**Background**

We inspect harbour walls, dams, hulls and fish farms, and we build our own field equipment. Our crews need a compact underwater inspection robot, driven from the surface over a tether. Two people work it from a small boat or a quay.

**Goals**

- Work at 300 m in sea water.
- Send live HD video from ahead, with the view tilting at least 40° up and down and at least 2,500 lumens of light.
- Move and turn about every axis, so that the camera can face sloping surfaces. Make headway against 2 knots.
- Run six hours while hovering and filming (70 W mean). Batteries are changed on deck within five minutes, with the electronics kept closed.
- Carry a 3.5 kg tool (weight in air) at the bow, and four accessories at once.
- Rise by itself if power fails; with the tool, float near neutral.
- A stop button at the console cuts all thrust within 0.1 s, even if software hangs or the tether is cut.

**Constraints**

- Fits a case 700 × 700 × 350 mm inside. At most 30 kg, with one central handhold.
- Our tethers carry signals only. They end in a grip with an 8 mm shackle, which may pull 2.94 kN aft or upward.
- Tether and accessories use eight-contact bulkhead connectors, 7/16-20 UNF. Tools bolt on with two M5 screws 16 mm apart.
- Sunny decks at 50 °C; transport knocks of 5 g.
- 40 vehicles a year. Build cost about €12,000 each; tooling at most €20,000 in all.
- Our workshop mills, turns, welds, cuts sheet, prints plastics and assembles electronics. Suppliers nearby cast, forge, mould, extrude, anodise, coat and make circuit boards.

# The design

**What 300 m and a hard pull ask for**

- Sea pressure: 1,025 × 9.81 × 300 = 3.02 MPa.
- Tether: 2,940 N on one eye, aft or upward.
- Current: 2 knots is 1.03 m/s. On a front of 0.59 × 0.30 m with a drag coefficient of 1, that is about 95 N.
- Energy: 70 W × 6 h = 420 Wh.
- Lift: about 26 kg with cables, plus the tool less the weights that it replaces, gives about 27.4 kg, or 270 N on the handle.

**Layout: how many thrusters, how many hulls**

| Choice | Taken | Rejected | Why |
|---|---|---|---|
| Thrusters | four level, four vertical | four level, two vertical | two verticals can't control both pitch and roll |
| Level thrusters' angle | 35° to the keel | 45° | at 40 N each, surge is 4 × 40 × cos 35° = 131 N, against 113 N; sway is still 92 N |
| Pressure hulls | electronics above, batteries below | one long tube | 587 mm of contents, 60 mm of spigots and 104 mm of dome and stern end make 751 mm, too long for the case, and each battery change would open the electronics |
| Frame | HDPE plate | aluminium plate | HDPE floats; each litre of aluminium needs (2.70 − 1.025)/(1.025 − 0.25) = 2.2 litres of foam |

Two uprights stand 222 mm apart inside. Each side has a deck and a wing, joined by two ribs. Vertical thrusters hang in the decks and level ones stand on the wings. Foam sits on top; batteries and six steel trim weights lie low, which keeps the vehicle upright.

**Thrusters that may flood**

A shaft seal at 300 m would wear and need service, so the potted motor runs wet. The rotor turns in two plastic sleeves lubricated by water. The 4.85 mm journal leaves the 5 mm sleeves room to close when pressed in and to swell.

The water passes between a 20 mm hub radius and a 39 mm throat, 3,520 mm². For 40 N it must move at √(40/(1,025 × 0.00352)) = 3.3 m/s. A 90 mm pitch at 3,000 rpm gives 4.5 m/s before slip.

| Axis | Needs | Has |
|---|---|---|
| Propeller | about 0.33 N m for 40 N (estimate, to be tested) | 0.3 N m rated, 0.5 peak |
| Camera tilt | about 0.05 kg × 9.81 × 0.025 m = 0.012 N m | 0.1 N m rated, 0.3 peak |

Full thrust is therefore for bursts. Half the propellers are left-handed, so that their torques cancel.

**Hulls, dome and the way in**

The electronics tube is 114.3 mm outside with a 4 mm wall. For the 304 mm between spigots, von Mises' formula gives collapse at about 17 MPa. A 2 mm wall would collapse at 2.9 MPa, below the sea's pressure. At the seal bores the wall is 3.4 mm, and hoop stress is 3.02 × 57.15/3.4 = 51 MPa.

Each flange has two radial O-rings, and a face ring under its cap or dome. The camera tilts 45° each way about the centre of an acrylic dome. Stress in the dome's spherical part is 3.02 × 47.5/(2 × 4) = 18 MPa.

The stern flange stays in its saddle with tray, camera and cables; the tube slides off forward. No cable has to be undone, and the heading sensor keeps its place.

**Power and the stop**

Two 14.8 V, 15 Ah packs hold 444 Wh. Eight motors at 17 A peak take 136 A, and the other circuits up to 12 A by their fuses. The packs give only 2 × 70 A, so the drives must be held to (140 − 12)/8 = 16 A each, which isn't set yet. The contactor carries 200 A, behind a 150 A fuse. Packs and contactor share the lower 88.9 mm tube. One plug and one thumb screw free it, and it slides out aft. A relief valve opens at 0.5 bar to let out the gas of a failed cell.

The console sends an alternating signal through its button and one tether pair. Only that signal keeps the contactor closed, so a cut or shorted pair also stops the drives. Video and lamps stay on.

**Holding the tether**

A 12.7 mm aluminium bar spans the stern, with tenons in both uprights. Pulled upward, it bends by 2,940 × 0.234/4 = 172 N m. Its middle is 65 mm wide less the 9 mm eye, so the stress is 114 MPa, against a yield of about 276. The eye also lies 53 mm aft of the tenons, which twists the bar by 2,940 × 0.053 = 156 N m; the HDPE round its tenons and end screws must hold that. On each end's two screws alone, 52 mm apart, half of it puts 78/0.052 = 1,500 N, or 1,500/(5 × 12) = 25 MPa, about HDPE's yield. Pulled aft, each tenon presses its mortise with 1,470/(12.7 × 10.5) = 11 MPa.

**Pieces at 40 a year**

Only the duct gets a mould: it is the thruster's largest plastic piece, at 320 a year and all alike. The limit on tooling leaves the smaller ones to printing. Propellers come in two hands, which would need two tools, so they are printed.

| Pieces | Material | Process and what it asks |
|---|---|---|
| Uprights, decks, wings, ribs, rims | HDPE | routed from plate; inner corners take a cutter's radius |
| Saddles, straps, spine, tether bar, latch plate | aluminium 6061-T6 | milled, anodised |
| Tubes, flanges, caps, dome ring, lamp bodies | aluminium 6061-T6 | turned, drilled, anodised |
| Duct | PC | moulded in a tool with two slides; 1° draft on foot and tail cone, even walls |
| Duct lip, stator base, nose cone, propellers, camera parts, pack retainers | PA12 | printed |
| Junction box and lid | acetal | milled |
| Floats | rigid closed-cell foam for 300 m | machined, painted |
| Shafts, collars, trim weights | stainless 316 | turned; weights also milled |
| Vertical brackets; tray and contactor shelf | stainless 316; aluminium 5052 | laser-cut, bent |

Bought: motors, speed controllers, packs, contactor, dome, penetrators, connectors, servo, camera, video computer, modem and handle.

**Cables**

Thruster cables run between decks and wings, through windows in the uprights, to the stern cap, which has sixteen ports. Each penetrator is pushed through a plain hole and held by a nut inside, so its cable never twists. Tether and four accessories plug into a dry junction box at the stern; a fifth accessory connector lies at the bow. A damaged connector on the box is changed without opening the hull.

**Assembly and service**

1. Build thrusters, then wings and decks, then each side on its upright.
2. Join the sides with crossbar, saddles and tether bar.
3. Strap in the stern flange with its tested tray. Thread the cables to the loose cap, close it and fit the junction box.
4. Slide on the tube with its dome and test it under vacuum.
5. Fit spine, floats and handle, slide in the batteries and trim in a tank.

To open the hull, the handle and the centre float come off, the bow strap is slackened and four lock screws come out.

**Check against the brief**

| Target | Verdict |
|---|---|
| 300 m | missed by the depth sensor: the sea's 30.2 bar is above its 30 bar, so it needs a wider range; hulls to be tested under pressure, once the stern cap's stress between its ports is worked out |
| HD video, 40° tilt | met: 1080p, 45° each way |
| 2,500 lumens | met: two lamps of 1,500 |
| All axes | met: level thrusters give surge, sway and yaw, vertical ones heave, pitch and roll; the slope they can hold against the low weights is to be worked out |
| 2 knots | to be tested; 95 N takes 95/(4 × cos 35°) = 29 N a thruster, with the bow pair in reverse, and the tether's drag, still to be calculated, comes on top; full thrust is above the motors' continuous rating |
| Six hours | missed with cold or aged packs; new packs hold 444 against 420 Wh, and cold water or age can take the 24 Wh to spare; so the packs must hold more, how much is to be worked out from cold and aged cells. They fill their tube, so this takes denser cells that still give 70 A a pack, or a larger tube, and any added weight will cost foam |
| Battery change in 5 minutes | to be tested |
| 3.5 kg tool | to be tested; four bow weights come off and two move aft |
| Four accessories | plugs met: four bulkhead connectors at the stern, and an in-line one at the bow; weight, fixing and current aren't shown, as all share 5 A, so the crews must name their accessories |
| Rises by itself | to be tested; the estimate is only 1 to 2 N of lift, and about 4.5° bow up; a dam's fresh water takes 26 × (1 − 1/1.025) × 9.81 = 6.2 N of lift, so there the crew takes off the two trim weights nearest the middle, about 4.8 N each under water, which leaves at least 1 − 6.2 + 2 × 4.8 = 4.4 N, and moves the foremost pair one hole forward, or the bow would rise further |
| Neutral with tool | to be tested; about 1 N either way, but 27.4 × (1 − 1/1.025) × 9.81 = 6.6 N heavier in fresh water, so the kit needs a float to strap on the tool there, still to be drawn: 6.6/((1 − 0.25) × 9.81) = 0.9 litres of the same foam, and the two weights moved aft come forward again to keep the bow down |
| Stop in 0.1 s | to be tested |
| Case | met: 600 × 590 × 296 mm, in 700 × 700 × 350 |
| 30 kg, one handhold | met: 23.5 kg specified, about 26 kg estimated with cables |
| Tether 2.94 kN | to be proof-loaded; the weak spot is the HDPE at the bar's ends under an upward pull, so first the shares of tenons and screws must be found, and metal plates added to the uprights if it yields |
| Connectors, tool screws | met; crossbar, clip and nut take 22.7 mm, so the 30 mm screws hold a tool's flange of up to 7 mm, where 25 mm ones would stop at 2 mm |
| 50 °C, 5 g | to be tested |
| €12,000, tooling €20,000 | not costed, which needs suppliers' quotes; one mould, plate and bar stock, printed small parts and bought motors serve it |

A trade-off that I accept: the junction box must come off before the stern cap's screws can be reached. The hulls' corrosion protection depends on masking at anodising, so that every piece has contact with its anode; each must read under 1 ohm to it.

The model below still has the 15 Ah packs and the 30 bar depth sensor, and no float for the tool; its trim weights are set for seawater without a tool. I won't release it until the new packs, their tube, the depth sensor and the tether bar's ends are settled; the float can follow, as only work with the tool in fresh water waits for it.

design.py (build123d, millimetres) builds the pieces and their assembly, and ends with product, the parts list, where each made piece names the folder of its shop programs. Its other words: bodies: what moves as one, the first standing still; joins: how the copies of a body hold; joints: a tree, each at 0 in the pose drawn; holds_by: the pair that keeps a setting, or hand, or load; stops: copies that meet at the end of a range; cables: drawn only; order: each copy with the way it comes from, and how far; show: about six seconds of the product at work; yearly: how many are made in a year; spec: the ratings, loads, sizes and flows of such a product; drives: what moves each axis; tools: tool points with their payload; balances: it walks, flies, swims or balances. Part 1 of 4:

FILE: design.py
import functools
import math

from build123d import *


# Frame. x points forward, y to port; the skids stand on z = 0.
WIDTH, HEIGHT = 590, 296
UPRIGHT_IN, UPRIGHT_T, UPRIGHT_EDGE = 111, 12, 3
UPRIGHT_OUT = UPRIGHT_IN + UPRIGHT_T
PLATE_T, CROSSBAR_T = 10, 12
WING_Z, DECK_Z, CROSSBAR_Z = 70, 190, 57  # undersides
WING_TOP, DECK_TOP = WING_Z + PLATE_T, DECK_Z + PLATE_T
UPRIGHT_CORNERS = [(178, 0, 80), (297, 43, 15), (297, 91, 17), (274, 91, 6), (266, 85, 8), (168, 85, 25), (168, 179, 25), (286, 179, 9), (286, 228, 20), (165, 271, 60)]
WINDOW_X, WINDOW_Z, WINDOW_W, WINDOW_H, MID_WINDOW_W = 113, 130, 50, 70, 110  # middle window
SIDE_R, END_R, END_CENTRE, CORNER_R = 790, 560, (-265, 9), 34  # the rim's outside, seen from above
RIM_T, RIM_H, RIM_EDGE = 6, 14, 4
RIM_SCREW_X, RIM_SCREW_Y = (64, 195), (221, 135)
OPENING_D, OPENING_X, OPENING_Y, MID_OPENING_Y, OPENING_NOTCH = 99, 149, 220, 234, (28, 3)
TAB_X, TAB_W, TAB_TIP_Y = 238, 24, 88  # the decks' tabs carry the centre float
RIB_X, RIB_TIP_Y, RIB_POST_Y, RIB_SCREW_Y, RIB_SCREW_Z = 75, 258, 163, (170, 241), (92, 178)
DECK_SCREW_X, WING_SCREW_X, CROSSBAR_SCREW_X = (30, 120, 195), (30, 120, 246), (240, 264)
CROSSBAR_FRONT, CROSSBAR_W, GRIPPER_SCREW_X = 291, 34, (266, 282)
PAYLOAD_SOCKET_X, PAYLOAD_SOCKET_Y, CLIP_T = 251, 14, 4.5
SADDLE_X, SADDLE_T, SADDLE_SCREW_Z, SADDLE_GAP, SADDLE_PLAY, EAR_H = 147, 10, (92, 138), 1, 0.2, 14
MAIN_STRAP_Y, GUIDE_Y, GUIDE_WALL, GUIDE_PLAY = 71, 62, 8, 0.3
DOWEL_D, DOWEL_L, DOWEL_OUT = 5, 12, 4
SPINE_Z, SPINE_T, SPINE_SCREW_Y = 236, 9.53, 36
TETHER_T, TETHER_END_X, TETHER_SCREW_X, SHACKLE_X, SHACKLE_D = 12.7, (-205, -271), (-212, -264), -291, 9
TETHER_Z = DECK_TOP + TETHER_T / 2  # the bar lies on the decks' tabs
JUNCTION_X, JUNCTION_Z, JUNCTION_PITCH, JUNCTION_ROOM, JUNCTION_DEPTH = -261, 170.5, 36, 16, 15  # its aft face; the room's height and depth
JUNCTION_WALL, JUNCTION_LID_T, JUNCTION_LAND, JUNCTION_CORD, LID_SCREW_Y, LID_THREAD = 11, 7, 1.5, 2, 15.5, 10.5
RAIL_Y, RAIL_Z, RAIL_D, RAIL_L, RAIL_PITCH, BUMPER_L, BUMPER_EDGE = 151, 29, 28, 456, 26, 10, 4
CLAMP_X, CLAMP_SCREW_Z, PINCH_Y, PINCH_EAR = 96, (RAIL_Z - 16.5, RAIL_Z + 16.5), RAIL_Y + 21, 9
WEIGHT_D, WEIGHT_L, WEIGHT_BORE, WEIGHT_MOUTH = 56, 51, RAIL_D + 0.5, 22.5
# Bare, the vehicle floats within 5 degrees of level on these three pairs. For the full payload the two bow pairs come off, and
# the middle pair goes to the rails' last hole at the stern. Each comes off sideways once its one screw is out
WEIGHT_X = (RAIL_PITCH, 5 * RAIL_PITCH, 7 * RAIL_PITCH)

# Floats and handle
FLOAT_H, FLOAT_GAP = 69, 0.5
SIDE_SCREW, MID_SCREW_Y, CENTRE_SCREW_Y = (222, 206), 154, 98
END_SEAT, SIDE_SEAT, MID_SEAT, SEAT_D = 34, 29, 61, 13  # the washers' seats above the deck
NOSE_X, NOSE_H, KNEE_X, NOTCH_X = 282, 26, 163, 207
FACET_L, FACET_W, FACET_DEPTH, FACET_PITCH_X, FACET_PITCH_Y, FACET_FIRST_X, SIDE_FACET_Y = 17, 18, 2, 20, 21, 144, 141
GRIP_L, GRIP_R, GRIP_DEPTH, GRIP_BLEND = 88, 92, 18, 8  # the hollow under the handle
CHANNEL_Y, CHANNEL_H, STRAP_ROOM_Y, STRAP_ROOM_W = 25, 46, 64, 26
CAP_ROOM, PORT_ROOM = (-185, 62, 37), (-198, 36, 25)  # how far aft, half the width, and height
RELIEF_D, RELIEF_Y, RELIEF_H = 46, 178, 27
BAY_Y, MARK_R, MARK_Z, MARK_BLEND, MARK_DEPTH = 181, 6.5, 16.5, 9.525, 1  # the shallow arch behind the middle opening
PIN_HOLE_D, PIN_HOLE_DEPTH, SIDE_PIN_HOLE, MID_PIN_X, CENTRE_PIN_HOLE = 3, 10, (160, 145), -24, (136, 91)
HANDLE_L, HANDLE_W, HANDLE_PITCH, HANDLE_SEAT = 132, 24, 100, 20.5

# Thrusters: z along the flow from the duct's inlet, x toward the foot.
DUCT_R, DUCT_L, THROAT_R, EXIT_R, HUB_R, TAIL_Z, TAIL_TIP, NOSE_TIP = 48.5, 47, 39, 43.5, 20, 33, 71, -34
THROAT_Z, HOLLOW_Z, LIP_T, DRAFT = 24, 30, 3, 1
VENT_D, VENT_R, DUCT_VENT_D = 4, 10, 2  # the vents let the air out of hub, tail cone and ring
FOOT_X, FOOT_Z, FOOT_PITCH, INSERT_L = 51, 28.5, 19, 5  # four M3 on a 19 mm square
ARM_SCREW_Z, ARM_TIP_R, ARM_TIP_W, PANEL_R, PANEL_L = 6.5, 44.4, 8, 48, 18
BASE_Z, WEB_Z, BEARING_END, SLEEVE_D, SLEEVE_SEAT_D, SHAFT_D = (-9, 6), (-3, 1), 21, 7.08, 7, 5
STATOR_Z, STATOR_R, STATOR_BORE, BELL_Z, BELL_R = (8, 20), 13, 11, (7, 27), 17.5
END_PLAY, COLLAR_L, COLLAR_D, SHAFT_HEAD_D, SHAFT_HEAD_T = 0.3, 6, 11, 7.5, 1
COLLAR_Z = WEB_Z[0] - 1 - END_PLAY - COLLAR_L
SET_SCREW_ANGLE, NOSE_SCREW_R, NOSE_SEAT_Z, LEAD_R, PROP_SCREW_R = 135, 14.5, -15, 12, 9
PROP_R, PROP_PITCH, PROP_Z, PROP_END = 38, 90, 20, 30
VERTICAL_Z = 180
LEVEL_X, LEVEL_Y, LEVEL_TOE = 208, 176, 35
MOUNT_T, MOUNT_SCREW_Z = 6, (-12, 65)
LEVEL_Z = WING_TOP + MOUNT_T + FOOT_X
BRACKET_T, BRACKET_R, BRACKET_W, BRACKET_H, BRACKET_L, BRACKET_CORNER, BRACKET_SCREW = 3.04, 3.2, 34, 34, 34, 4, (10, 24)

# Pressure housings: 4 inch and 3 inch aluminium tube with a 4 mm wall
MAIN = dict(od=114.3, id=106.3, seal=107.5, z=172, x=(-139, 225))
POWER = dict(od=88.9, id=80.9, seal=81.5, z=55, x=(-224, 178))
COLLAR_T, SPIGOT_L, LOCK_Z, LOCK_W, LOCK_SCREW_L = 10, 30, 5, 4.15, 6
RING_CORD, RING_Z, RING_GROOVE, RING_GAP = 3.5, (12.5, 19.5), 4.7, 2.75
FACE_GROOVE = {1.5: (2.1, 1.15), 2: (2.7, 1.5)}  # width and depth for a face seal's cord
SEAT_L, PRY_W, PRY_DEPTH, CAP_THREAD = 16, 12, 2, 7
# Their flanges: bore in the spigot and at the face, the collar's diameter and length, the screws, and the face seal's bore and cord.
# One of the stern's screws stands off its place, so that the cap goes on one way only
BOW_END = dict(MAIN, throat=94, mouth=86, rim=MAIN["od"], collar=COLLAR_T, bolts=107.6, angles=range(0, 360, 60), face_ring=(96, 1.5))
STERN_END = dict(MAIN, throat=92, mouth=103, rim=127, collar=30, bolts=119, angles=(30, 90, 150, 210, 270, 335), face_ring=(106, 2))
POWER_END = dict(POWER, throat=66, mouth=66, rim=POWER["od"], collar=COLLAR_T, bolts=82, angles=range(0, 360, 60), face_ring=(70, 2))
MAIN_CAP_T, POWER_CAP_T, PILOT_L, PORT_R = 10, 8, 2, (19, 42.5)
DOME_X, DOME_R, DOME_WALL, DOME_RIM_R, DOME_RIM_T, DOME_RING_T = 242, 47.5, 4, 51, 4.5, 9
INNER_SCREW_R, ANODE_ANGLE, ANODE_THREAD = 49.3, 102, 6
PACK_D, PACK_L, PACK_FLAT, PACK_KEEL, PAD_T, PAD_SQUEEZED = 79.8, 141, 22.6, 34.8, 3, 2
PACK_PLUG, PACK_PLUG_Y, PACK_PLUG_REACH = (10, 21, 22), 11, 8  # height, width and length of an XT90 plug with two signal contacts
TIE_R, TIE_L, TIE_SLEEVE_D, TIE_SPACER_L, RETAINER_T, RETAINER_NOTCH_Y = 36.8, 342, 3.7, 35, 4, 22
# The contactor's bay: x runs forward from the rear cap's inside, z from the housing's axis
CONTACTOR_X, CONTACTOR_Y, CONTACTOR_Z, CONTACTOR_SCREW_Y = (17, 71), 22, (-7, 5), 24
SHELF_EAR_Y, SHELF_EAR_Z, SHELF_CORNER, SHELF_PLAY = (17.5, 29), 7, 3, 4
TERMINAL_X, TERMINAL_Y, TERMINAL_Z, TERMINAL_THREAD, HEADER_X = 63, 13, 7, 9, 57
LUG_W, LUG_T, LUG_D, LUG_BARREL = 11, 1.8, 8.5, (8, 23)  # for 16 mm2 and M5
LATCH_T, LATCH_R, LATCH_ANGLE = 6.35, 62, 60

# Inside the electronics housing; heights from its axis
TRAY_X, TRAY_W, TRAY_T, TRAY_R, TRAY_TOP, TRAY_WALL = (-125, 178), 82, 1.52, 1.6, 6, 11
TRAY_UNDER = TRAY_TOP - TRAY_T
TRAY_RING_T, TRAY_RING_BORE, TRAY_SCREW_IN, TRAY_SCREW_Y = 6, 90, 7, 29
BOARD_L, BOARD_W, BOARD_T, BOARD_HOLE, STANDOFF_L = 100, 76, 1.6, 3.2, 8
CONTROL_HOLES = [(x, y) for x in (-32, 32) for y in (-32, 32)]
POWER_HOLES = [(x, y) for x in (-23, 23) for y in (-32, 32)]
COMPUTER_X, MODEM_X, COMPASS_X = 120, -88, 146
COMPUTER_HOLES = [(COMPUTER_X + x, y) for x in (-39, 19) for y in (-24.5, 24.5)]
ESC_X, ESC_L, ESC_T, ESC_LANES, SIGNAL_HOLE_X, COMPASS_HOLE_X = 86, 32, 8, (-29, -8.25, 8.25, 29), 61, 169
BRIDGE_X, BRIDGE_T, BRIDGE_BAR, BRIDGE_SHOE, SHOE_ANGLES, GASKET_T, GASKET_SQUEEZED = 83, 19.05, 7, 4, (68, 132), 3, 2
CONTROL_Z, POWER_BOARD_Z = TRAY_UNDER + STANDOFF_L, TRAY_TOP - STANDOFF_L
CONTROL_SOCKETS = dict(supply=(-19, 32), lamps=(-3, 32), accessories=(16, 32), modem=(-23, -32), leak=(-13, -32), stop=(-3, -32), depth=(9, -32), servo=(22, -32),
                       battery=(-24, -20), computer=(30, -19))
POWER_SOCKETS = dict(plus=(0, 11), minus=(0, -11))

# Camera tilt, about the dome's centre
TILT, CHEEK_Y, CHEEK_T, CRADLE_X, CAMERA_SCREW, HORN_SCREW_Z = 45, 21.5, 3, 14, 12, 5.5
SERVO_X, SERVO_LUG_X, SERVO_LUG_Y, STOP_R = (-17, 6), (-19.5, 8.5), -6, 13
SHOULDER_D, SHOULDER_L, SHOULDER_THREAD = 4, 4, 4  # the pivot screw
CAMERA_MOUNT_X, CAMERA_RING_T = MAIN["x"][1] - SPIGOT_L - 1 - DOME_X, 4

# Lamps: z along the beam from the back, x downward.
LAMP_PIVOTS = (18, 27)  # the body's two holes for its foot
LAMP_STATIONS = [(225, 232, 18, LAMP_PIVOTS[0]), (225, -232, 18, LAMP_PIVOTS[0]), (-207, -235, 28, LAMP_PIVOTS[1])]  # x, y, toe-in, hole: two at the bow, one at the stern
LAMP_Z, LAMP_PAN = 104, (-3, 30)
LAMP_R, LAMP_L, LAMP_FLANGE_R, LAMP_FLANGE_T = 15, 50, 20.5, 7
LAMP_ROOM_D, LAMP_ROOM_L, LAMP_PORT_Y, LAMP_SCREW_R, LAMP_WAY_D = 22, 12, 8.3, 16.8, 5
WINDOW_T, WINDOW_SHOULDER = 3.95, (3, 4)  # the screws seat on their shoulders, so that only the seal presses the acrylic
LAMP_RING, LAMP_CORD, LAMP_HOLE_D, LAMP_PEG_R, LAMP_PEG_D = 24, 1.5, 5.3, 10.5, 5.5

# Screws: ISO metric coarse
PITCH = {2: 0.4, 2.5: 0.45, 3: 0.5, 4: 0.7, 5: 0.8, 6: 1, 8: 1.25, 10: 1.5, 11.11: 1.27}  # 11.11 is 7/16-20 UNF
TAP_DRILL = {2: 1.6, 2.5: 2.05, 3: 2.5, 4: 3.3, 5: 4.2, 6: 5, 8: 6.8, 10: 8.5, 11.11: 9.9}
CLEARANCE = {2: 2.4, 2.5: 2.9, 3: 3.4, 4: 4.5, 5: 5.5, 6: 6.6}
HEAD = {2: (3.8, 1.5), 2.5: (4.5, 2), 3: (5.5, 2.5), 4: (7, 3), 5: (8.5, 4), 6: (10, 5)}  # diameter, key
FRAME_THREAD, RIB_THREAD, RIM_THREAD, STRAP_THREAD = 14.5, 12, 11.2, 11  # tapped depths

UP = (Align.CENTER, Align.CENTER, Align.MIN)
DOWN = (Align.CENTER, Align.CENTER, Align.MAX)
SIDES = (1, -1)
CORNERS = [(1, 1), (-1, -1), (1, -1), (-1, 1)]  # fore or aft, port or starboard


def both(half):
    """The corners of an outline that is symmetric about its y axis, from those of its right half."""
    return [*half, *[(-c[0], *c[1:]) for c in reversed(half) if c[0]]]


def abreast(half):
    """The same for an outline that is symmetric about its x axis."""
    return [*half, *[(c[0], -c[1], *c[2:]) for c in reversed(half) if c[1]]]


def polar(radius, angle):
    return radius * math.cos(math.radians(angle)), radius * math.sin(math.radians(angle))


def outline(corners):
    """A sketch through corners (x, y) or (x, y, radius)."""
    with BuildSketch() as sketch:
        area = sum(a[0] * b[1] - a[1] * b[0] for a, b in zip(corners, [*corners[1:], corners[0]]))
        Polygon(*[c[:2] for c in corners][::1 if area > 0 else -1], align=None)
        for x, y, radius in (c for c in corners if len(c) > 2):
            fillet(sketch.vertices().sort_by_distance((x, y, 0))[0], radius)
    return sketch.sketch


def turned(corners):
    """A solid about z from its half section (radius, z)."""
    with BuildPart() as part:
        revolve(Plane.XZ * outline(corners), Axis.Z)
    return part.part


def annulus(radii, z):
    return turned([(radii[0], z[0]), (radii[1], z[0]), (radii[1], z[1]), (radii[0], z[1])])


def block(x, y, z, mode=Mode.ADD):
    """A box between two values on each axis."""
    with Locations((min(x), min(y), min(z))):
        Box(abs(x[1] - x[0]), abs(y[1] - y[0]), abs(z[1] - z[0]), align=Align.MIN, mode=mode)


def spot(at, out):
    """Where a hole starts or a screw sits; its z points out of the work."""
    return Location(Plane(at, z_dir=out))


def cut(spots, tool):
    with Locations(*spots):
        add(tool, mode=Mode.SUBTRACT)


def drill(spots, d, depth, seat=None):
    """Plain holes; seat is a counterbore's diameter and depth."""
    mouth = [(seat[0] / 2, 1), (seat[0] / 2, -seat[1]), (d / 2, -seat[1])] if seat else [(d / 2, 1)]
    cut(spots, turned([(0, 1), *mouth, (d / 2, -depth), (0, -depth)]))


def countersink(spots, size, depth):
    """Clearance holes for ISO 10642 heads."""
    r, head = CLEARANCE[size] / 2, 1.12 * size
    cut(spots, turned([(0, 1), (head + 1, 1), (r, r - head), (r, -depth), (0, -depth)]))


def drilled_depth(size, depth):
    return round(depth + 2.5 * PITCH[size], 1)


def tap(spots, size, depth):
    """Blind tapped holes, with the drill's run-out and point."""
    core, end = TAP_DRILL[size] / 2, drilled_depth(size, depth)
    cut(spots, turned([(0, 1), (size / 2, 1), (size / 2, -depth), (core, -depth), (core, -end), (0, -end - 0.6 * core)]))


def on_face(points, z, out=1):
    return [spot((x, y, z), (0, 0, out)) for x, y in points]


def radial(radius, z, angles):
    return [spot((*polar(radius, a), z), (*polar(1, a), 0)) for a in angles]


def fore_and_aft(values):
    return [s * v for s in SIDES for v in values]


# Frame

def upright_spots(side):
    """Screws in an upright that lies with x forward and y up: from its outer face, and from its inner face."""
    outer, inner = (0, UPRIGHT_T)[::side]
    outside = [(x, CROSSBAR_Z + CROSSBAR_T / 2) for x in CROSSBAR_SCREW_X] + [(s * SADDLE_X, z) for s in SIDES for z in SADDLE_SCREW_Z] + [(x, TETHER_Z) for x in TETHER_SCREW_X]
    inside = ([(s * RIB_X, z) for s in SIDES for z in RIB_SCREW_Z] + [(x, WING_Z + PLATE_T / 2) for x in fore_and_aft(WING_SCREW_X)]
              + [(x, DECK_Z + PLATE_T / 2) for x in fore_and_aft(DECK_SCREW_X)] + [(s * CLAMP_X, z) for s in SIDES for z in CLAMP_SCREW_Z])
    return on_face(outside, outer, -side), on_face(inside, inner, side)


@functools.cache
def make_port_upright():
    with BuildPart() as part:
        extrude(outline(both(UPRIGHT_CORNERS)), UPRIGHT_T)
        fillet(part.edges().filter_by(Axis.Z, reverse=True), UPRIGHT_EDGE)
        with BuildSketch():
            with Locations((WINDOW_X, WINDOW_Z), (-WINDOW_X, WINDOW_Z)):
                RectangleRounded(WINDOW_W, WINDOW_H, 14)
            with Locations((0, WINDOW_Z)):
                RectangleRounded(MID_WINDOW_W, WINDOW_H, 14)
            with Locations(*[(s * TAB_X, DECK_Z + PLATE_T / 2) for s in SIDES]):
                SlotCenterToCenter(TAB_W, PLATE_T + 0.8)
            with Locations((-TAB_X, DECK_TOP + TETHER_T + 0.1)):  # mortise for the tether bar, with reliefs for the cutter
                Rectangle(TAB_W + 0.2, TETHER_T + 2, align=(Align.CENTER, Align.MAX))
                with Locations(*[(s * (TAB_W / 2 - 3.4), 0) for s in SIDES]):
                    Circle(3.5)
        extrude(amount=UPRIGHT_T, mode=Mode.SUBTRACT)
        outside, inside = upright_spots(1)
        countersink(outside + inside, 5, UPRIGHT_T + 1)
    return part.part


def make_starboard_upright():
    with BuildPart() as part:
        add(make_port_upright())
        mirror(about=Plane.XY.offset(UPRIGHT_T / 2), mode=Mode.REPLACE)
    return part.part


def side_outline(inset):
    """The plan of a port deck or wing with its rim, less inset along the curved edge."""
    with BuildSketch() as sketch:
        with Locations((0, UPRIGHT_OUT)):
            Rectangle(700, 200, align=(Align.CENTER, Align.MIN))
        with Locations((0, WIDTH / 2 - SIDE_R)):
            Circle(SIDE_R - inset, mode=Mode.INTERSECT)
        for s in SIDES:
            with Locations((s * END_CENTRE[0], END_CENTRE[1])):
                Circle(END_R - inset, mode=Mode.INTERSECT)
        fillet([v for v in sketch.vertices() if v.Y > OPENING_Y and abs(v.X) > OPENING_X], CORNER_R - inset)
    return sketch.sketch


def rim_spots(inset, z):
    """The eight screws along a rim."""
    ways = [((0, WIDTH / 2 - SIDE_R), SIDE_R, math.degrees(math.acos(x / SIDE_R))) for x in RIM_SCREW_X]
    ways += [(END_CENTRE, END_R, math.degrees(math.asin((y - END_CENTRE[1]) / END_R))) for y in RIM_SCREW_Y]
    half = [(Vector(centre) + Vector(polar(radius - inset, a)), Vector(polar(1, a))) for centre, radius, a in ways]
    return [spot((s * at.X, at.Y, z), (s * out.X, out.Y, 0)) for s in SIDES for at, out in half]


def root_spots(places):
    """The holes in a deck's or wing's straight edge."""
    return [spot((x, UPRIGHT_OUT, PLATE_T / 2), (0, -1, 0)) for x in fore_and_aft(places)]


def level_point(along, across=0, end=1):
    """A point of the port wing under a level thruster, measured from the duct's inlet."""
    at = Vector(LEVEL_X, LEVEL_Y) + Vector(polar(along, -LEVEL_TOE)) + Vector(polar(across, 90 - LEVEL_TOE))
    return end * at.X, at.Y


RIB_POINTS = [(s * RIB_X, y) for s in SIDES for y in RIB_SCREW_Y]
FOOT_POINTS = [(FOOT_Z + a * FOOT_PITCH / 2, b * FOOT_PITCH / 2) for a in SIDES for b in SIDES]
BRACKET_Y = OPENING_Y - FOOT_X
BRACKET_POINTS = [(s * OPENING_X + k * BRACKET_SCREW[0], BRACKET_Y - BRACKET_SCREW[1]) for s in SIDES for k in SIDES]
SIDE_FLOAT_POINTS = [(s * SIDE_SCREW[0], SIDE_SCREW[1]) for s in SIDES]
DECK_TAPPED = BRACKET_POINTS + SIDE_FLOAT_POINTS + [(0, MID_SCREW_Y)] + [(s * TAB_X, CENTRE_SCREW_Y) for s in SIDES]
WING_TAPPED = [level_point(z, 0, s) for s in SIDES for z in MOUNT_SCREW_Z]
FOOT_SEAT = 4.5


def side_plate():
    with BuildSketch() as sketch:
        add(side_outline(RIM_T))
        with Locations((OPENING_X, OPENING_Y), (0, MID_OPENING_Y), (-OPENING_X, OPENING_Y)):
            Circle(OPENING_D / 2, mode=Mode.SUBTRACT)
            with Locations((0, -OPENING_D / 2 - OPENING_NOTCH[1])):  # each opening has a notch for a thruster's foot
                RectangleRounded(OPENING_NOTCH[0], 14, 3.5, align=(Align.CENTER, Align.MIN), mode=Mode.SUBTRACT)
    return sketch.sketch


def make_deck():
    with BuildPart() as part:
        with BuildSketch():
            add(side_plate())
            for s in SIDES:
                x = s * TAB_X
                add(outline([(x - TAB_W / 2, UPRIGHT_OUT), (x - TAB_W / 2, TAB_TIP_Y, 5), (x + TAB_W / 2, TAB_TIP_Y, 5), (x + TAB_W / 2, UPRIGHT_OUT)]))
                with Locations(*[(x + k * (TAB_W / 2 + 3.5), UPRIGHT_OUT) for k in SIDES]):
                    Circle(3.5, mode=Mode.SUBTRACT)
                with Locations((s * OPENING_X, BRACKET_Y + 3.5)):  # room for the thruster's foot and bracket
                    RectangleRounded(BRACKET_W + 7, 21, 3.5, mode=Mode.SUBTRACT)
        extrude(amount=PLATE_T)
        countersink(on_face(RIB_POINTS, PLATE_T), 5, PLATE_T + 1)
        drill(on_face(DECK_TAPPED, PLATE_T), 5, PLATE_T + 1)
        tap(root_spots(DECK_SCREW_X), 5, FRAME_THREAD)
        tap(rim_spots(RIM_T, PLATE_T / 2), 4, RIM_THREAD)
    return part.part


def wing(side):
    """It lies underside up, as it is routed."""
    with BuildPart() as part:
        with BuildSketch():
            add(side_plate())
            for pivot, toe in [((-side * x, side * y), toe) for x, y, toe, _ in LAMP_STATIONS if side * y > 0]:  # each lamp's pivot, and the slot that limits its pan
                with Locations(pivot):
                    Circle(LAMP_HOLE_D / 2, mode=Mode.SUBTRACT)
                    ends = [polar(LAMP_PEG_R, a - toe) for a in (LAMP_PAN[0] + 1, sum(LAMP_PAN) / 2, LAMP_PAN[1] - 1)]
                    SlotArc(Edge.make_three_point_arc(*[(math.copysign(x, pivot[0]), y, 0) for x, y in ends]), LAMP_PEG_D + 0.5, mode=Mode.SUBTRACT)
        extrude(amount=PLATE_T)
        countersink(on_face(RIB_POINTS, PLATE_T), 5, PLATE_T + 1)
        drill(on_face(WING_TAPPED, PLATE_T), 5, PLATE_T + 1)
        drill(on_face([level_point(*p, s) for s in SIDES for p in FOOT_POINTS], PLATE_T), CLEARANCE[3], PLATE_T + 1, (6.5, FOOT_SEAT))
        tap(root_spots(WING_SCREW_X), 5, FRAME_THREAD)
        tap(rim_spots(RIM_T, PLATE_T / 2), 4, RIM_THREAD)
    return part.part


def make_port_wing():
    return wing(1)


def make_starboard_wing():
    return wing(-1)


def make_rim():
    with BuildPart() as part:
        with BuildSketch():
            add(side_outline(0))
            add(side_outline(RIM_T), mode=Mode.SUBTRACT)
        extrude(amount=RIM_H)
        outer = [e for e in part.edges().filter_by(GeomType.CIRCLE) if round(e.radius) in (SIDE_R, END_R, CORNER_R)]
        fillet(outer, RIM_EDGE)
        countersink(rim_spots(0, RIM_H / 2), 4, RIM_T + 1)
    return part.part


def edge_spots(points, out, thickness=UPRIGHT_T):
    return [spot((x, y, thickness / 2), (*out, 0)) for x, y in points]


RIB_ROOT_SPOTS = edge_spots([(UPRIGHT_OUT, z) for z in RIB_SCREW_Z], (-1, 0))
RIB_ARM_SPOTS = edge_spots([(y, DECK_Z) for y in RIB_SCREW_Y], (0, 1)) + edge_spots([(y, WING_TOP) for y in RIB_SCREW_Y], (0, -1))


def make_rib():
    """x runs outboard, y up."""
    with BuildPart() as part:
        with BuildSketch():
            add(outline([(UPRIGHT_OUT, WING_TOP), (RIB_TIP_Y, WING_TOP), (RIB_TIP_Y, WING_TOP + 13, 3), (RIB_POST_Y, WING_TOP + 37, 16),
                         (RIB_POST_Y, DECK_Z - 37, 16), (RIB_TIP_Y, DECK_Z - 13, 3), (RIB_TIP_Y, DECK_Z), (UPRIGHT_OUT, DECK_Z)]))
            with Locations(((UPRIGHT_OUT + RIB_POST_Y) / 2, (WING_TOP + DECK_Z) / 2)):
                SlotOverall(58, 18, rotation=90, mode=Mode.SUBTRACT)
        extrude(amount=UPRIGHT_T)
        tap(RIB_ROOT_SPOTS, 5, FRAME_THREAD)
        tap(RIB_ARM_SPOTS, 5, RIB_THREAD)
    return part.part


def end_spots(places, thickness):
    """The holes by which a cross member hangs between the uprights."""
    return [p for s in SIDES for p in edge_spots([(x, s * UPRIGHT_IN) for x in places], (0, s), thickness)]


def make_crossbar():
    back = CROSSBAR_FRONT - CROSSBAR_W
    with BuildPart() as part:
        extrude(outline(abreast([(CROSSBAR_FRONT, UPRIGHT_IN), (215, UPRIGHT_IN), (215, 76, 8), (back, 72, 24)])), CROSSBAR_T)
        drill(on_face([(x, 0) for x in GRIPPER_SCREW_X], CROSSBAR_T), CLEARANCE[5], CROSSBAR_T + 1)
        tap(end_spots(CROSSBAR_SCREW_X, CROSSBAR_T), 5, FRAME_THREAD)
    return part.part


SHACKLE_SPOT = spot((SHACKLE_X, 0, TETHER_T), (0, 0, 1))


CONNECTOR_THREAD = 12
JUNCTION_POINTS = [(JUNCTION_X + CONNECTOR_THREAD / 2, s * 2 * JUNCTION_PITCH) for s in SIDES]
TETHER_FLOAT_POINTS = [(-TAB_X, s * CENTRE_SCREW_Y) for s in SIDES]


def make_tether_bar():  # its tenons take the pull, aft or upward, into the uprights; the tether's grip hangs on an 8 mm shackle in its eye
    back, (fore, aft) = SHACKLE_X - 12, TETHER_END_X
    with BuildPart() as part:
        with BuildSketch():
            add(outline(abreast([(back, 24, 40), (aft, 92, 20), (aft, UPRIGHT_IN), (fore, UPRIGHT_IN), (fore, 90, 6), (-TAB_X, 72, 20)])))
            for s in SIDES:
                with Locations((-TAB_X, s * UPRIGHT_IN)):
                    RectangleRounded(TAB_W, 2 * UPRIGHT_T - 1, 1)
                    with Locations(*[(k * (TAB_W / 2 + 4.2), 0) for k in SIDES]):
                        Circle(4.2, mode=Mode.SUBTRACT)
        extrude(amount=TETHER_T)
        tap(end_spots(TETHER_SCREW_X, TETHER_T), 5, FRAME_THREAD)
        drill([SHACKLE_SPOT], SHACKLE_D, TETHER_T + 1)
        drill(on_face(TETHER_FLOAT_POINTS, TETHER_T), CLEARANCE[6], TETHER_T + 1)
        drill(on_face(JUNCTION_POINTS, TETHER_T), 5, TETHER_T + 1)
    return part.part


# The junction box is a dry housing of its own, milled from solid acetal; x runs across, y up, z forward from its aft face. Its connectors
# stand a finger's room apart: the tether's, the socket for the hull's lead, and four for accessories; the fifth lies at the bow
CONNECTOR_POINTS = [(k * JUNCTION_PITCH, 0) for k in (-0.5, 0.5, -2.5, -1.5, 1.5, 2.5)]
JUNCTION_T, JUNCTION_HALF = CONNECTOR_THREAD + JUNCTION_DEPTH, JUNCTION_ROOM / 2 + JUNCTION_WALL
LID_POINTS, TEST_POINT = [(x, s * LID_SCREW_Y) for x, _ in CONNECTOR_POINTS for s in SIDES], CONNECTOR_POINTS[-1]
JUNCTION_SPOTS = [spot((y, -JUNCTION_HALF, x - JUNCTION_X), (0, -1, 0)) for x, y in JUNCTION_POINTS]
JUNCTION_GRIP = DECK_TOP - JUNCTION_Z + JUNCTION_HALF  # from its underside to the tether bar


def junction_plan(beyond=0):
    """The outline of the room for the splices, or one that lies beyond it."""
    with BuildSketch() as sketch:
        SlotCenterToCenter(2 * CONNECTOR_POINTS[-1][0], JUNCTION_ROOM + 2 * beyond)
    return sketch.sketch


def make_junction_box():  # the connectors' O-rings seat on its milled aft face
    width, depth = FACE_GROOVE[JUNCTION_CORD]
    with BuildPart() as part:
        with BuildSketch() as sketch:
            add(junction_plan(JUNCTION_WALL))
            with Locations(*[(y, 0) for _, y in JUNCTION_POINTS]):  # two ears reach up to the tether bar
                RectangleRounded(16, DECK_TOP - JUNCTION_Z, 2, align=(Align.CENTER, Align.MIN))
            fillet([v for v in sketch.vertices() if abs(v.Y - JUNCTION_HALF) < 0.1 and abs(v.X) < CONNECTOR_POINTS[-1][0] - 1], 6)
        extrude(amount=JUNCTION_T)
        with BuildSketch(Plane.XY.offset(JUNCTION_T)):
            add(junction_plan())
        extrude(amount=-JUNCTION_DEPTH, mode=Mode.SUBTRACT)
        with BuildSketch(Plane.XY.offset(JUNCTION_T)):
            add(junction_plan(JUNCTION_LAND + width))
            add(junction_plan(JUNCTION_LAND), mode=Mode.SUBTRACT)
        extrude(amount=-depth, mode=Mode.SUBTRACT)
        tap(on_face(LID_POINTS, JUNCTION_T), 3, LID_THREAD)
        drill(on_face(CONNECTOR_POINTS, 0, -1), 11.11, CONNECTOR_THREAD + 1)
        drill(JUNCTION_SPOTS, CLEARANCE[5], JUNCTION_GRIP + 1)
    return part.part


def make_junction_lid():  # its pilot holds the walls apart against the sea; its plug comes out for the vacuum test
    with BuildPart() as part:
        extrude(junction_plan(-0.1), -PILOT_L)
        chamfer(part.edges().group_by(Axis.Z)[0], 0.5)
        extrude(junction_plan(JUNCTION_WALL), JUNCTION_LID_T)
        drill(on_face(LID_POINTS, JUNCTION_LID_T), CLEARANCE[3], JUNCTION_LID_T + 1)
        drill(on_face([TEST_POINT], JUNCTION_LID_T), 8, JUNCTION_LID_T + PILOT_L + 1)
    return part.part


def make_junction_seal():  # a round O-ring, as it lies in its groove
    path = junction_plan(JUNCTION_LAND + 0.1 + JUNCTION_CORD / 2).wire()
    with BuildPart() as part:
        with BuildSketch(Plane(path @ 0, z_dir=path % 0)):
            Circle(JUNCTION_CORD / 2)
        sweep(path=path)
    return part.part


def saddle_spots(y, z, out):
    return edge_spots([(s * y, z) for s in SIDES], (0, out), SADDLE_T)


SADDLE_TOP, SADDLE_BOTTOM = MAIN["z"] - SADDLE_GAP, POWER["z"] + GUIDE_PLAY
SADDLE_END_SPOTS = [p for s in SIDES for p in edge_spots([(s * UPRIGHT_IN, z) for z in SADDLE_SCREW_Z], (s, 0), SADDLE_T)]
SADDLE_STRAP_SPOTS = saddle_spots(MAIN_STRAP_Y, SADDLE_TOP, 1) + saddle_spots(GUIDE_Y, SADDLE_BOTTOM, -1)
MAIN_EAR_SPOTS, GUIDE_EAR_SPOTS = saddle_spots(MAIN_STRAP_Y, MAIN["z"] + SADDLE_GAP + EAR_H, 1), saddle_spots(GUIDE_Y, SADDLE_BOTTOM - EAR_H, -1)
SPINE_SPOTS = saddle_spots(SPINE_SCREW_Y, SPINE_Z, 1)
DOWEL_SPOT = edge_spots([(0, MAIN["z"] - MAIN["od"] / 2)], (0, 1), SADDLE_T)[0]
LATCH_POINTS = [polar(LATCH_R, s * LATCH_ANGLE) for s in SIDES]  # height over the power housing's axis, and distance to port
POST_SPOT = on_face([(LATCH_POINTS[0][1], POWER["z"] + LATCH_POINTS[0][0])], 0, -1)[0]


def make_saddle():  # x runs across, y up; the stern one carries the dowel and the latch's post
    with BuildPart() as part:
        with BuildSketch():
            add(outline(both([(GUIDE_Y + 8, SADDLE_BOTTOM), (GUIDE_Y + 10, 78, 12), (UPRIGHT_IN, SADDLE_SCREW_Z[0] - 8), (UPRIGHT_IN, SADDLE_TOP)])))
            for tube, play in ((MAIN, SADDLE_PLAY), (POWER, GUIDE_PLAY)):  # each seat takes the largest tube of its size
                with Locations((0, tube["z"] + play)):
                    Circle(tube["od"] / 2 + play, mode=Mode.SUBTRACT)
            with Locations((74, 124), (-74, 124)):  # cable ways
                RectangleRounded(32, 50, 8, mode=Mode.SUBTRACT)
        extrude(amount=SADDLE_T)
        tap(SADDLE_END_SPOTS, 5, FRAME_THREAD)
        tap(SADDLE_STRAP_SPOTS, 5, STRAP_THREAD)
        drill([DOWEL_SPOT], DOWEL_D, MAIN["z"] - POWER["z"] - MAIN["od"] / 2)
        drill([POST_SPOT], 6, SADDLE_T + 1)
    return part.part


def make_main_strap():
    foot, tip = MAIN["z"] + SADDLE_GAP, MAIN_STRAP_Y + 8
    with BuildPart() as part:
        with BuildSketch():
            add(outline(both([(tip, foot), (tip, foot + EAR_H, 2), (MAIN_STRAP_Y - 8, foot + EAR_H, 3.5), (52, SPINE_Z, 8)])))
            with Locations((0, MAIN["z"] - SADDLE_PLAY)):
                Circle(MAIN["od"] / 2 + SADDLE_PLAY, mode=Mode.SUBTRACT)
        extrude(amount=SADDLE_T)
        drill(MAIN_EAR_SPOTS, CLEARANCE[5], EAR_H + 1)
        tap(SPINE_SPOTS, 5, RIB_THREAD)
    return part.part


def make_power_guide():  # it seats on its saddle, and the power housing slides out aft through it
    bore = POWER["od"] / 2 + GUIDE_PLAY
    with BuildPart() as part:
        with BuildSketch() as sketch:
            with Locations((0, SADDLE_BOTTOM)):
                Circle(bore + GUIDE_WALL)
                Rectangle(2 * GUIDE_Y + 16, EAR_H, align=(Align.CENTER, Align.MAX))
                Rectangle(200, 100, align=(Align.CENTER, Align.MIN), mode=Mode.SUBTRACT)
                Circle(bore, mode=Mode.SUBTRACT)
            fillet([v for v in sketch.vertices() if abs(v.Y - SADDLE_BOTTOM + EAR_H) < 0.1 and abs(v.X) < GUIDE_Y], 3.5)
        extrude(amount=SADDLE_T)
        drill(GUIDE_EAR_SPOTS, CLEARANCE[5], EAR_H + 1)
    return part.part


SPINE_POINTS = [(a * SADDLE_X, b * SPINE_SCREW_Y) for a, b in CORNERS]
HANDLE_POINTS = [(s * HANDLE_PITCH / 2, 0) for s in SIDES]


def make_spine():  # carries the handle
    with BuildPart() as part:
        extrude(outline(both(abreast([(SADDLE_X - 11, 16, 14), (SADDLE_X - 11, SPINE_SCREW_Y + 10, 6), (SADDLE_X + 11, SPINE_SCREW_Y + 10, 6)]))), SPINE_T)
        countersink(on_face(SPINE_POINTS, SPINE_T), 5, SPINE_T + 1)
        drill(on_face(HANDLE_POINTS, SPINE_T), 6, SPINE_T + 1)
    return part.part


MOUNT_SPOTS = on_face([(x, 0) for x in MOUNT_SCREW_Z], MOUNT_T)


def make_level_mount():
    """The oval plate under a level thruster; x runs along the flow from the duct's inlet."""
    back, front = MOUNT_SCREW_Z
    with BuildPart() as part:
        extrude(outline(abreast([(back - 9, 8, 8), (FOOT_Z, 23, 70), (front + 9, 8, 8)])), MOUNT_T)
        drill(MOUNT_SPOTS, CLEARANCE[5], MOUNT_T + 1)
        drill(on_face(FOOT_POINTS, MOUNT_T), CLEARANCE[3], MOUNT_T + 1)
    return part.part


BRACKET_FOOT_SPOTS = [spot((b, 0, VERTICAL_Z + a - DECK_Z), (0, 1, 0)) for a, b in FOOT_POINTS]


def make_vertical_bracket():
    """The thruster's foot bears on y = 0, the deck's underside on z = 0."""
    t, r = BRACKET_T, BRACKET_R
    with BuildPart() as part:
        extrude(Plane.YZ * outline([(0, BRACKET_H), (-t, BRACKET_H), (-t, 0, r), (-BRACKET_L, 0), (-BRACKET_L, -t), (0, -t, r + t)]), BRACKET_W / 2, both=True)
        fillet(part.edges().filter_by(Axis.Y).group_by(Axis.Z)[-1] + part.edges().filter_by(Axis.Z).group_by(Axis.Y)[0], BRACKET_CORNER)
        drill(BRACKET_FOOT_SPOTS, CLEARANCE[3], t + 1)
        drill(on_face([(s * BRACKET_SCREW[0], -BRACKET_SCREW[1]) for s in SIDES], 0), CLEARANCE[5], t + 1)
    return part.part


# Trim rails and weights

RAIL_SPOTS = [spot((k * RAIL_PITCH, RAIL_D / 2, 0), (0, 1, 0)) for k in range(-8, 9) if abs(abs(k) * RAIL_PITCH - CLAMP_X) > (WEIGHT_L + UPRIGHT_T) / 2]
RAIL_END_SPOTS, RAIL_THREAD, RAIL_END_THREAD = [spot((s * RAIL_L / 2, 0, 0), (s, 0, 0)) for s in SIDES], 13, 10.5
CLAMP_ROOT_SPOTS = edge_spots([(UPRIGHT_OUT, z) for z in CLAMP_SCREW_Z], (-1, 0))
PINCH_SPOT, CLAMP_THREAD, CLAMP_SLIT = edge_spots([(PINCH_Y, RAIL_Z + PINCH_EAR)], (0, 1))[0], 14.2, 4.2
WEIGHT_SPOT = spot((0, 0, -WEIGHT_D / 2), (0, 0, -1))


def make_trim_rail():
    with BuildPart() as part:
        Cylinder(RAIL_D / 2, RAIL_L, rotation=(0, 90, 0))
        chamfer(part.edges().filter_by(GeomType.CIRCLE), 0.5)
        tap(RAIL_SPOTS, 5, RAIL_THREAD)
        tap(RAIL_END_SPOTS, 6, RAIL_END_THREAD)
    return part.part


def make_rail_clamp():
    """x runs outboard, y up."""
    with BuildPart() as part:
        with BuildSketch():
            side = [(UPRIGHT_OUT, 22), (RAIL_Y + 9, 22, 10), (RAIL_Y + 14, PINCH_EAR, 3.5), (PINCH_Y + 6, PINCH_EAR, 2)]
            add(outline([(c[0], RAIL_Z + c[1], *c[2:]) for c in abreast(side)]))
            with Locations((RAIL_Y, RAIL_Z)):
                Circle(RAIL_D / 2, mode=Mode.SUBTRACT)
                Rectangle(40, CLAMP_SLIT, align=(Align.MIN, Align.CENTER), mode=Mode.SUBTRACT)
        extrude(amount=UPRIGHT_T)
        tap(CLAMP_ROOT_SPOTS, 5, CLAMP_THREAD)
        drill([PINCH_SPOT], CLEARANCE[4], 2 * PINCH_EAR + 1)
    return part.part


def make_rail_bumper():
    r = CLEARANCE[6] / 2
    with BuildPart() as part:
        add(turned([(r, 0), (RAIL_D / 2, 0), (RAIL_D / 2, BUMPER_L, BUMPER_EDGE), (r, BUMPER_L)]))
    return part.part


def make_trim_weight():  # it straddles the rail from outboard; x runs along the rail, and the slot opens toward z
    r = WEIGHT_BORE / 2
    with BuildPart() as part:
        Cylinder(WEIGHT_D / 2, WEIGHT_L, rotation=(0, 90, 0))
        chamfer(part.edges().filter_by(GeomType.CIRCLE), 1)
        Cylinder(r, WEIGHT_L, rotation=(0, 90, 0), mode=Mode.SUBTRACT)
        extrude(Plane.YZ * outline(both([(r, 0), (r, WEIGHT_MOUTH), (r + 6, WEIGHT_MOUTH + 6)])), WEIGHT_L, both=True, mode=Mode.SUBTRACT)
        countersink([WEIGHT_SPOT], 5, WEIGHT_D / 2)
    return part.part



def facet():
    """One pyramid dimple of the floats' pattern, below z = 0."""
    more = 1.1  # it stands a little above the face
    with BuildPart() as part:
        with BuildSketch(Plane.XY.offset((more - 1) * FACET_DEPTH)) as mouth:
            Rectangle(more * FACET_L, more * FACET_W)
        loft([mouth.sketch.face(), Vertex(0, 0, -FACET_DEPTH)], ruled=True)
    return part.part


STERN_SLOPE = math.degrees(math.atan2(FLOAT_H - NOSE_H, NOSE_X - KNEE_X))
FACET_ROWS = [(k - 4.5) * FACET_PITCH_Y for k in range(10)]
TOP_FACETS = [(x, y, FLOAT_H) for x in (FACET_FIRST_X - k * FACET_PITCH_X for k in range(15)) for y in FACET_ROWS
              if not (abs(x) < 58 and abs(y) < 63 or abs(x) < 70 and abs(y) < 40 or abs(y) < -x / 2 - 10)]
STERN_FACETS = [(-KNEE_X - run, y, FLOAT_H - drop) for run, drop in (polar(30 + k * FACET_PITCH_X, STERN_SLOPE) for k in range(4)) for y in FACET_ROWS[1:-1]]
SIDE_FACETS = [(x, SIDE_FACET_Y, FLOAT_H) for x in fore_and_aft([30 + k * FACET_PITCH_X for k in range(6)])]
CENTRE_FLOAT_POINTS = [(a * TAB_X, b * CENTRE_SCREW_Y) for a, b in CORNERS]
SIDE_PIN_POINTS = [(x, SIDE_PIN_HOLE[1]) for x in (SIDE_PIN_HOLE[0], MID_PIN_X, -SIDE_PIN_HOLE[0])]
CENTRE_PIN_POINTS = [(k * CENTRE_PIN_HOLE[0], s * CENTRE_PIN_HOLE[1]) for k in (-1, 0, 1) for s in SIDES]
FLOAT_HOLE, ARCH_R, ARCH_X, ARCH_Z = 6.6, MAIN["od"] / 2 + 1.5, SADDLE_X - STRAP_ROOM_W / 2, MAIN["z"] - DECK_TOP


def side_float_top(x, y):
    """Height of a side float's skin: level by the upright, crowned outward, falling to both ends."""
    beyond = Vector(abs(x) - 168, y - UPRIGHT_OUT).dot(Vector(polar(1, 19)))
    fall = 0.39 * (beyond if beyond > 14 else max(beyond + 14, 0) ** 2 / 56)
    crown = 14 * (1 - math.exp(-(max(y - 151, 0) / 25) ** 2))
    return FLOAT_H - (fall ** 3 + crown ** 3) ** (1 / 3)


@functools.cache
def side_float_skin():
    root, bay, horn = UPRIGHT_OUT + FLOAT_GAP, (185, 156), (212, 275)
    with BuildSketch() as plan:
        with BuildLine():
            ThreePointArc((-bay[0], bay[1]), (0, BAY_Y), bay)
            for s in SIDES:
                Line((s * bay[0], bay[1]), (s * horn[0], horn[1]))
                ThreePointArc((s * horn[0], horn[1]), (s * 249, 196), (s * 269, root))
            Line((-269, root), (269, root))
        make_face()
        fillet([v for v in plan.vertices() if abs(v.Y - bay[1]) < 0.1], 38)
        fillet(plan.vertices().group_by(Axis.Y)[-1], 12)
    top = Face.make_surface_from_array_of_points([[(x, y, side_float_top(x, y)) for y in range(116, 270, 6)] for x in range(-282, 283, 6)], tol=0.02, min_deg=3)
    with BuildPart() as part:
        extrude(plan.sketch, FLOAT_H + 5, dir=(0, 0, 1))
        add(Solid.extrude(top, (0, 0, FLOAT_H)), mode=Mode.SUBTRACT)
        crown = part.faces().filter_by(GeomType.BSPLINE).sort_by(SortBy.AREA)[-1]
        fillet([e for e in crown.edges() if (e @ 0.5).Y > root + 1], 8)
    return part.part


def wall_mark():
    """A shallow arch with a blended rim, open toward the deck."""
    rim = [(MARK_R + MARK_BLEND, -1), (MARK_R + MARK_BLEND, MARK_BLEND, MARK_BLEND)]
    with BuildPart() as part:
        add(turned([(0, -1), *rim, (0, MARK_BLEND)]))
        extrude(Plane.XZ * outline(both(rim)), MARK_Z + 1, dir=(0, -1, 0))
    return part.part


def make_side_float():
    with BuildPart() as part:
        add(side_float_skin())
        cut([Pos(p) for p in SIDE_FACETS], facet())
        cut([Pos(0, BAY_Y + MARK_BLEND - MARK_DEPTH, MARK_Z) * Rot(90, 0, 0)], wall_mark())
        for points, seat in ((SIDE_FLOAT_POINTS, SIDE_SEAT), ([(0, MID_SCREW_Y)], MID_SEAT)):
            drill(on_face(points, FLOAT_H), FLOAT_HOLE, FLOAT_H + 1, (SEAT_D, FLOAT_H - seat))
        drill(on_face([(s * OPENING_X, RELIEF_Y) for s in SIDES], 0, -1), RELIEF_D, RELIEF_H)
        drill(on_face(SIDE_PIN_POINTS, FLOAT_H), PIN_HOLE_D, PIN_HOLE_DEPTH)
    return part.part

@functools.cache
def centre_float_skin():
    half = UPRIGHT_IN - FLOAT_GAP
    with BuildPart() as part:
        extrude(Plane.XZ * outline(both([(NOSE_X, 0), (NOSE_X, NOSE_H), (KNEE_X, FLOAT_H, 60)])), half, both=True)
        plan = abreast([(NOTCH_X, 54, 20), (NOSE_X, 82, 14), (NOSE_X, half + 1), (-NOSE_X - 1, half + 1)])
        extrude(outline(plan), FLOAT_H + 1, mode=Mode.INTERSECT)
        fillet([e for e in part.edges() if e.bounding_box().min.Z > 20 and abs(e.center().X) > 200 and abs(e.center().Y) < half - 1], 7)
        drum = turned([(0, -GRIP_L / 2), (GRIP_R, -GRIP_L / 2, 28), (GRIP_R, GRIP_L / 2, 28), (0, GRIP_L / 2)])
        cut([Location(Plane((0, 0, FLOAT_H - GRIP_DEPTH + GRIP_R), x_dir=(0, 0, 1), z_dir=(1, 0, 0)))], drum)
        fillet(part.faces().filter_by(Plane.XY).sort_by(Axis.Z)[-1].inner_wires()[0].edges(), GRIP_BLEND)
    return part.part


def handle_pocket(s):
    return outline(abreast([(s * 28, HANDLE_W / 2 + 1.5, 5), (s * (HANDLE_L / 2 + 2), HANDLE_W / 2 + 1.5, 13)]))


def channel_plans():
    """The rooms under the centre float, each with its height: for the spine, both straps, the stern cap, its fittings, and the tether bar, which notches the stern's edge."""
    strap, (fore, aft), beyond = (ARCH_X, ARCH_X + STRAP_ROOM_W), TETHER_END_X, UPRIGHT_IN + 20
    rooms = [((-SADDLE_X, SADDLE_X), CHANNEL_Y, CHANNEL_H), *[([s * x for x in strap], STRAP_ROOM_Y, CHANNEL_H) for s in SIDES], *[((x, -ARCH_X - 2), y, h) for x, y, h in (CAP_ROOM, PORT_ROOM)]]
    bar = [(-NOSE_X - 20, 32), (aft - 2, 94, 20), (aft - 2, beyond), (fore + 2, beyond), (fore + 2, 84, 10), (6 - TAB_X, 68, 10), (6 - TAB_X, PORT_ROOM[1], 10), (CAP_ROOM[0], PORT_ROOM[1], 10)]
    return [*[(outline(abreast([(x, y, 10) for x in ends])), h) for ends, y, h in rooms], (outline(abreast(bar)), TETHER_T)]


def make_centre_float():
    with BuildPart() as part:
        add(centre_float_skin())
        cut([Pos(p) for p in TOP_FACETS] + [Pos(p) * Rot(0, -STERN_SLOPE, 0) for p in STERN_FACETS], facet())
        for plan, height in channel_plans():
            extrude(plan, height, mode=Mode.SUBTRACT)
        drill([spot((-ARCH_X, 0, ARCH_Z), (-1, 0, 0))], 2 * ARCH_R, ARCH_X + NOSE_X)
        for s in SIDES:
            extrude(handle_pocket(s), FLOAT_H + 1, mode=Mode.SUBTRACT)
        drill(on_face(CENTRE_FLOAT_POINTS, FLOAT_H), FLOAT_HOLE, FLOAT_H + 1, (SEAT_D, FLOAT_H - END_SEAT))
        drill(on_face(CENTRE_PIN_POINTS, FLOAT_H), PIN_HOLE_D, PIN_HOLE_DEPTH)
    return part.part


def make_handle():
    top, end, foot = HEIGHT - SPINE_Z - SPINE_T, HANDLE_L / 2 + 1, 33
    with BuildPart() as part:
        with BuildSketch(Plane.XZ):
            with BuildLine():
                ThreePointArc((-end, top - 27), (0, top), (end, top - 27))
                ThreePointArc((-foot, top - 17), (0, top - 10), (foot, top - 17))
                for s in SIDES:
                    Polyline((s * end, top - 27), (s * end, 0), (s * foot, 0), (s * foot, top - 17))
            make_face()
        extrude(amount=HANDLE_W, both=True)
        with BuildSketch():
            SlotOverall(HANDLE_L, HANDLE_W)
        extrude(amount=top + 1, mode=Mode.INTERSECT)
        fillet(part.faces().sort_by_distance((0, 0, top))[0].edges(), 4)
        fillet([e for e in part.edges() if abs(e.center().Y) > HANDLE_W / 2 - 0.1 and abs(e.center().X) < foot + 0.1 and 1 < e.center().Z < top - 9], 3)
        drill(on_face(HANDLE_POINTS, top), CLEARANCE[6], top + 1, (11, top - HANDLE_SEAT))
    return part.part


# Thrusters

ARM_ANGLES = (0, 90, 180, 270)
ARM_SPOTS = radial(PANEL_R, ARM_SCREW_Z, ARM_ANGLES)
FOOT_SPOTS = [spot((FOOT_X, b, a), (1, 0, 0)) for a, b in FOOT_POINTS]
NOSE_POINTS = [(0, s * NOSE_SCREW_R) for s in SIDES]
PROP_POINTS = [(s * PROP_SCREW_R, 0) for s in SIDES]
VENT_POINTS = [(0, s * VENT_R) for s in SIDES]
SET_SCREW_Z = COLLAR_Z + COLLAR_L / 2


def ogive(radius, foot, shoulder, tip, blunt, draft=0):
    """A cone that swells like a bullet, from z = foot to z = tip."""
    neck = radius - abs(shoulder - foot) * math.tan(math.radians(draft))
    with BuildPart() as part:
        with BuildSketch(Plane.XZ):
            with BuildLine():
                Polyline((0, tip), (0, foot), (radius, foot), (neck, shoulder))
                TangentArc((neck, shoulder), (blunt, tip), tangent=(neck - radius, shoulder - foot))
                Line((blunt, tip), (0, tip))
            make_face()
        revolve(axis=Axis.Z)
    return part.part


DUCT_OUTSIDE = [(DUCT_R, 0, 3), (DUCT_R, 17, 40), (45.2, DUCT_L - 3), (46.2, DUCT_L - 2), (46.2, DUCT_L, 0.8)]
DUCT_INSIDE = [(EXIT_R, DUCT_L), (41.7, 33, 30), (THROAT_R, THROAT_Z), (THROAT_R + 0.4, 0, 6)]
DUCT_VENT_SPOTS = on_face([(0, 0)], TAIL_TIP) + radial(DUCT_R, HOLLOW_Z - 2, [180])
VANE_R = THROAT_R - 0.5  # beyond it each vane runs down to the throat as a rib


def duct_ring():
    """The whole ring, with a flat panel for each arm's screw."""
    with BuildPart() as part:
        add(turned(DUCT_OUTSIDE + DUCT_INSIDE))
        with PolarLocations(0, len(ARM_ANGLES)):
            block((PANEL_R, DUCT_R + 1), (-10, 10), (-1, PANEL_L), Mode.SUBTRACT)
    return part.part


def duct_hollow():  # it keeps the moulding's walls even, and floods through the arms' notches
    with BuildPart() as part:
        with BuildSketch(Plane.XY.offset(-1)):  # it leaves a flat seat for each arm
            Rectangle(2 * ARM_TIP_R + 0.4, 2 * ARM_TIP_R + 0.4)
        extrude(amount=HOLLOW_Z + 2, taper=0.7)
        add(turned([(41.6, -1), (46.3, -1), (45.9, 14), (44.1, HOLLOW_Z, 0.6), (42.6, HOLLOW_Z, 0.6), (41.9, 22)]), mode=Mode.INTERSECT)
    return part.part


def make_duct_lip():  # it closes the duct's hollow with a round leading edge
    with BuildPart() as part:
        add(annulus((41.9, 45.8), (LIP_T, LIP_T + 4)))
        with PolarLocations(0, len(ARM_ANGLES)):
            block((THROAT_R - 2, DUCT_R), (-13, 13), (0, LIP_T + 5), Mode.SUBTRACT)
        add(duct_ring().split(Plane.XY.offset(LIP_T), Keep.BOTTOM))
        with PolarLocations(0, len(ARM_ANGLES)):
            block((THROAT_R - 2, ARM_TIP_R + 0.3), (-ARM_TIP_W / 2 - 0.4, ARM_TIP_W / 2 + 0.4), (-1, LIP_T + 1), Mode.SUBTRACT)
    return part.part


def duct_moulding():
    with BuildPart() as vane:
        extrude(Plane.YZ.offset(HUB_R - 6) * outline(both([(2.1, THROAT_Z - 3), (0.9, DUCT_L - 1.5, 0.8)])), EXIT_R - HUB_R + 6.5)
        add(turned([(0, THROAT_Z - 4), (THROAT_R, THROAT_Z - 4), (THROAT_R, THROAT_Z), (VANE_R, TAIL_Z), (0, TAIL_Z)]), mode=Mode.SUBTRACT)
        with BuildSketch(Plane.YZ.offset(HUB_R - 6)):  # its round nose
            with Locations((0, TAIL_Z)):
                Circle(1.5)
        extrude(amount=THROAT_R - HUB_R + 6)
    with BuildPart() as part:
        with BuildSketch(Plane.YZ.offset(FOOT_X)):  # the foot, with a boss at each corner
            with Locations((0, FOOT_Z)):
                RectangleRounded(FOOT_PITCH + 10, FOOT_PITCH + 10, 5)
        extrude(amount=-9, taper=-DRAFT)
        with BuildSketch(Plane.YZ.offset(FOOT_X)):
            with Locations((0, FOOT_Z)):
                for turn in (0, 90):
                    RectangleRounded(FOOT_PITCH + 6, FOOT_PITCH - 8, 2, rotation=turn)
        extrude(amount=-9, taper=DRAFT, mode=Mode.SUBTRACT)
        Cylinder(43, DUCT_L, align=UP, mode=Mode.SUBTRACT)
        add(duct_ring().split(Plane.XY.offset(LIP_T), Keep.TOP))
        add(ogive(HUB_R - 0.4, TAIL_Z, TAIL_Z + 6, TAIL_TIP, 1.5, DRAFT))
        with PolarLocations(0, len(ARM_ANGLES), 45):  # vanes that carry the tail cone
            add(vane.part)
        add(ogive(HUB_R - 2.9, TAIL_Z - 2, TAIL_Z + 6, TAIL_TIP - 4, 1, DRAFT), mode=Mode.SUBTRACT)
        add(duct_hollow(), mode=Mode.SUBTRACT)
        for a in ARM_ANGLES:  # notches for the arms
            notch = outline(both([(ARM_TIP_W / 2 + 0.4, -1), (ARM_TIP_W / 2 + 0.2, ARM_SCREW_Z + 4.5)]))
            extrude(Rot(0, 0, a) * (Plane.YZ.offset(THROAT_R - 2) * notch), 5.5, mode=Mode.SUBTRACT)
        drill(FOOT_SPOTS, 4, INSERT_L + 0.5)
    return part.part


def make_duct():
    with BuildPart() as part:
        add(duct_moulding())
        countersink(ARM_SPOTS, 2.5, 5)
        drill(DUCT_VENT_SPOTS, DUCT_VENT_D, 5)
    return part.part
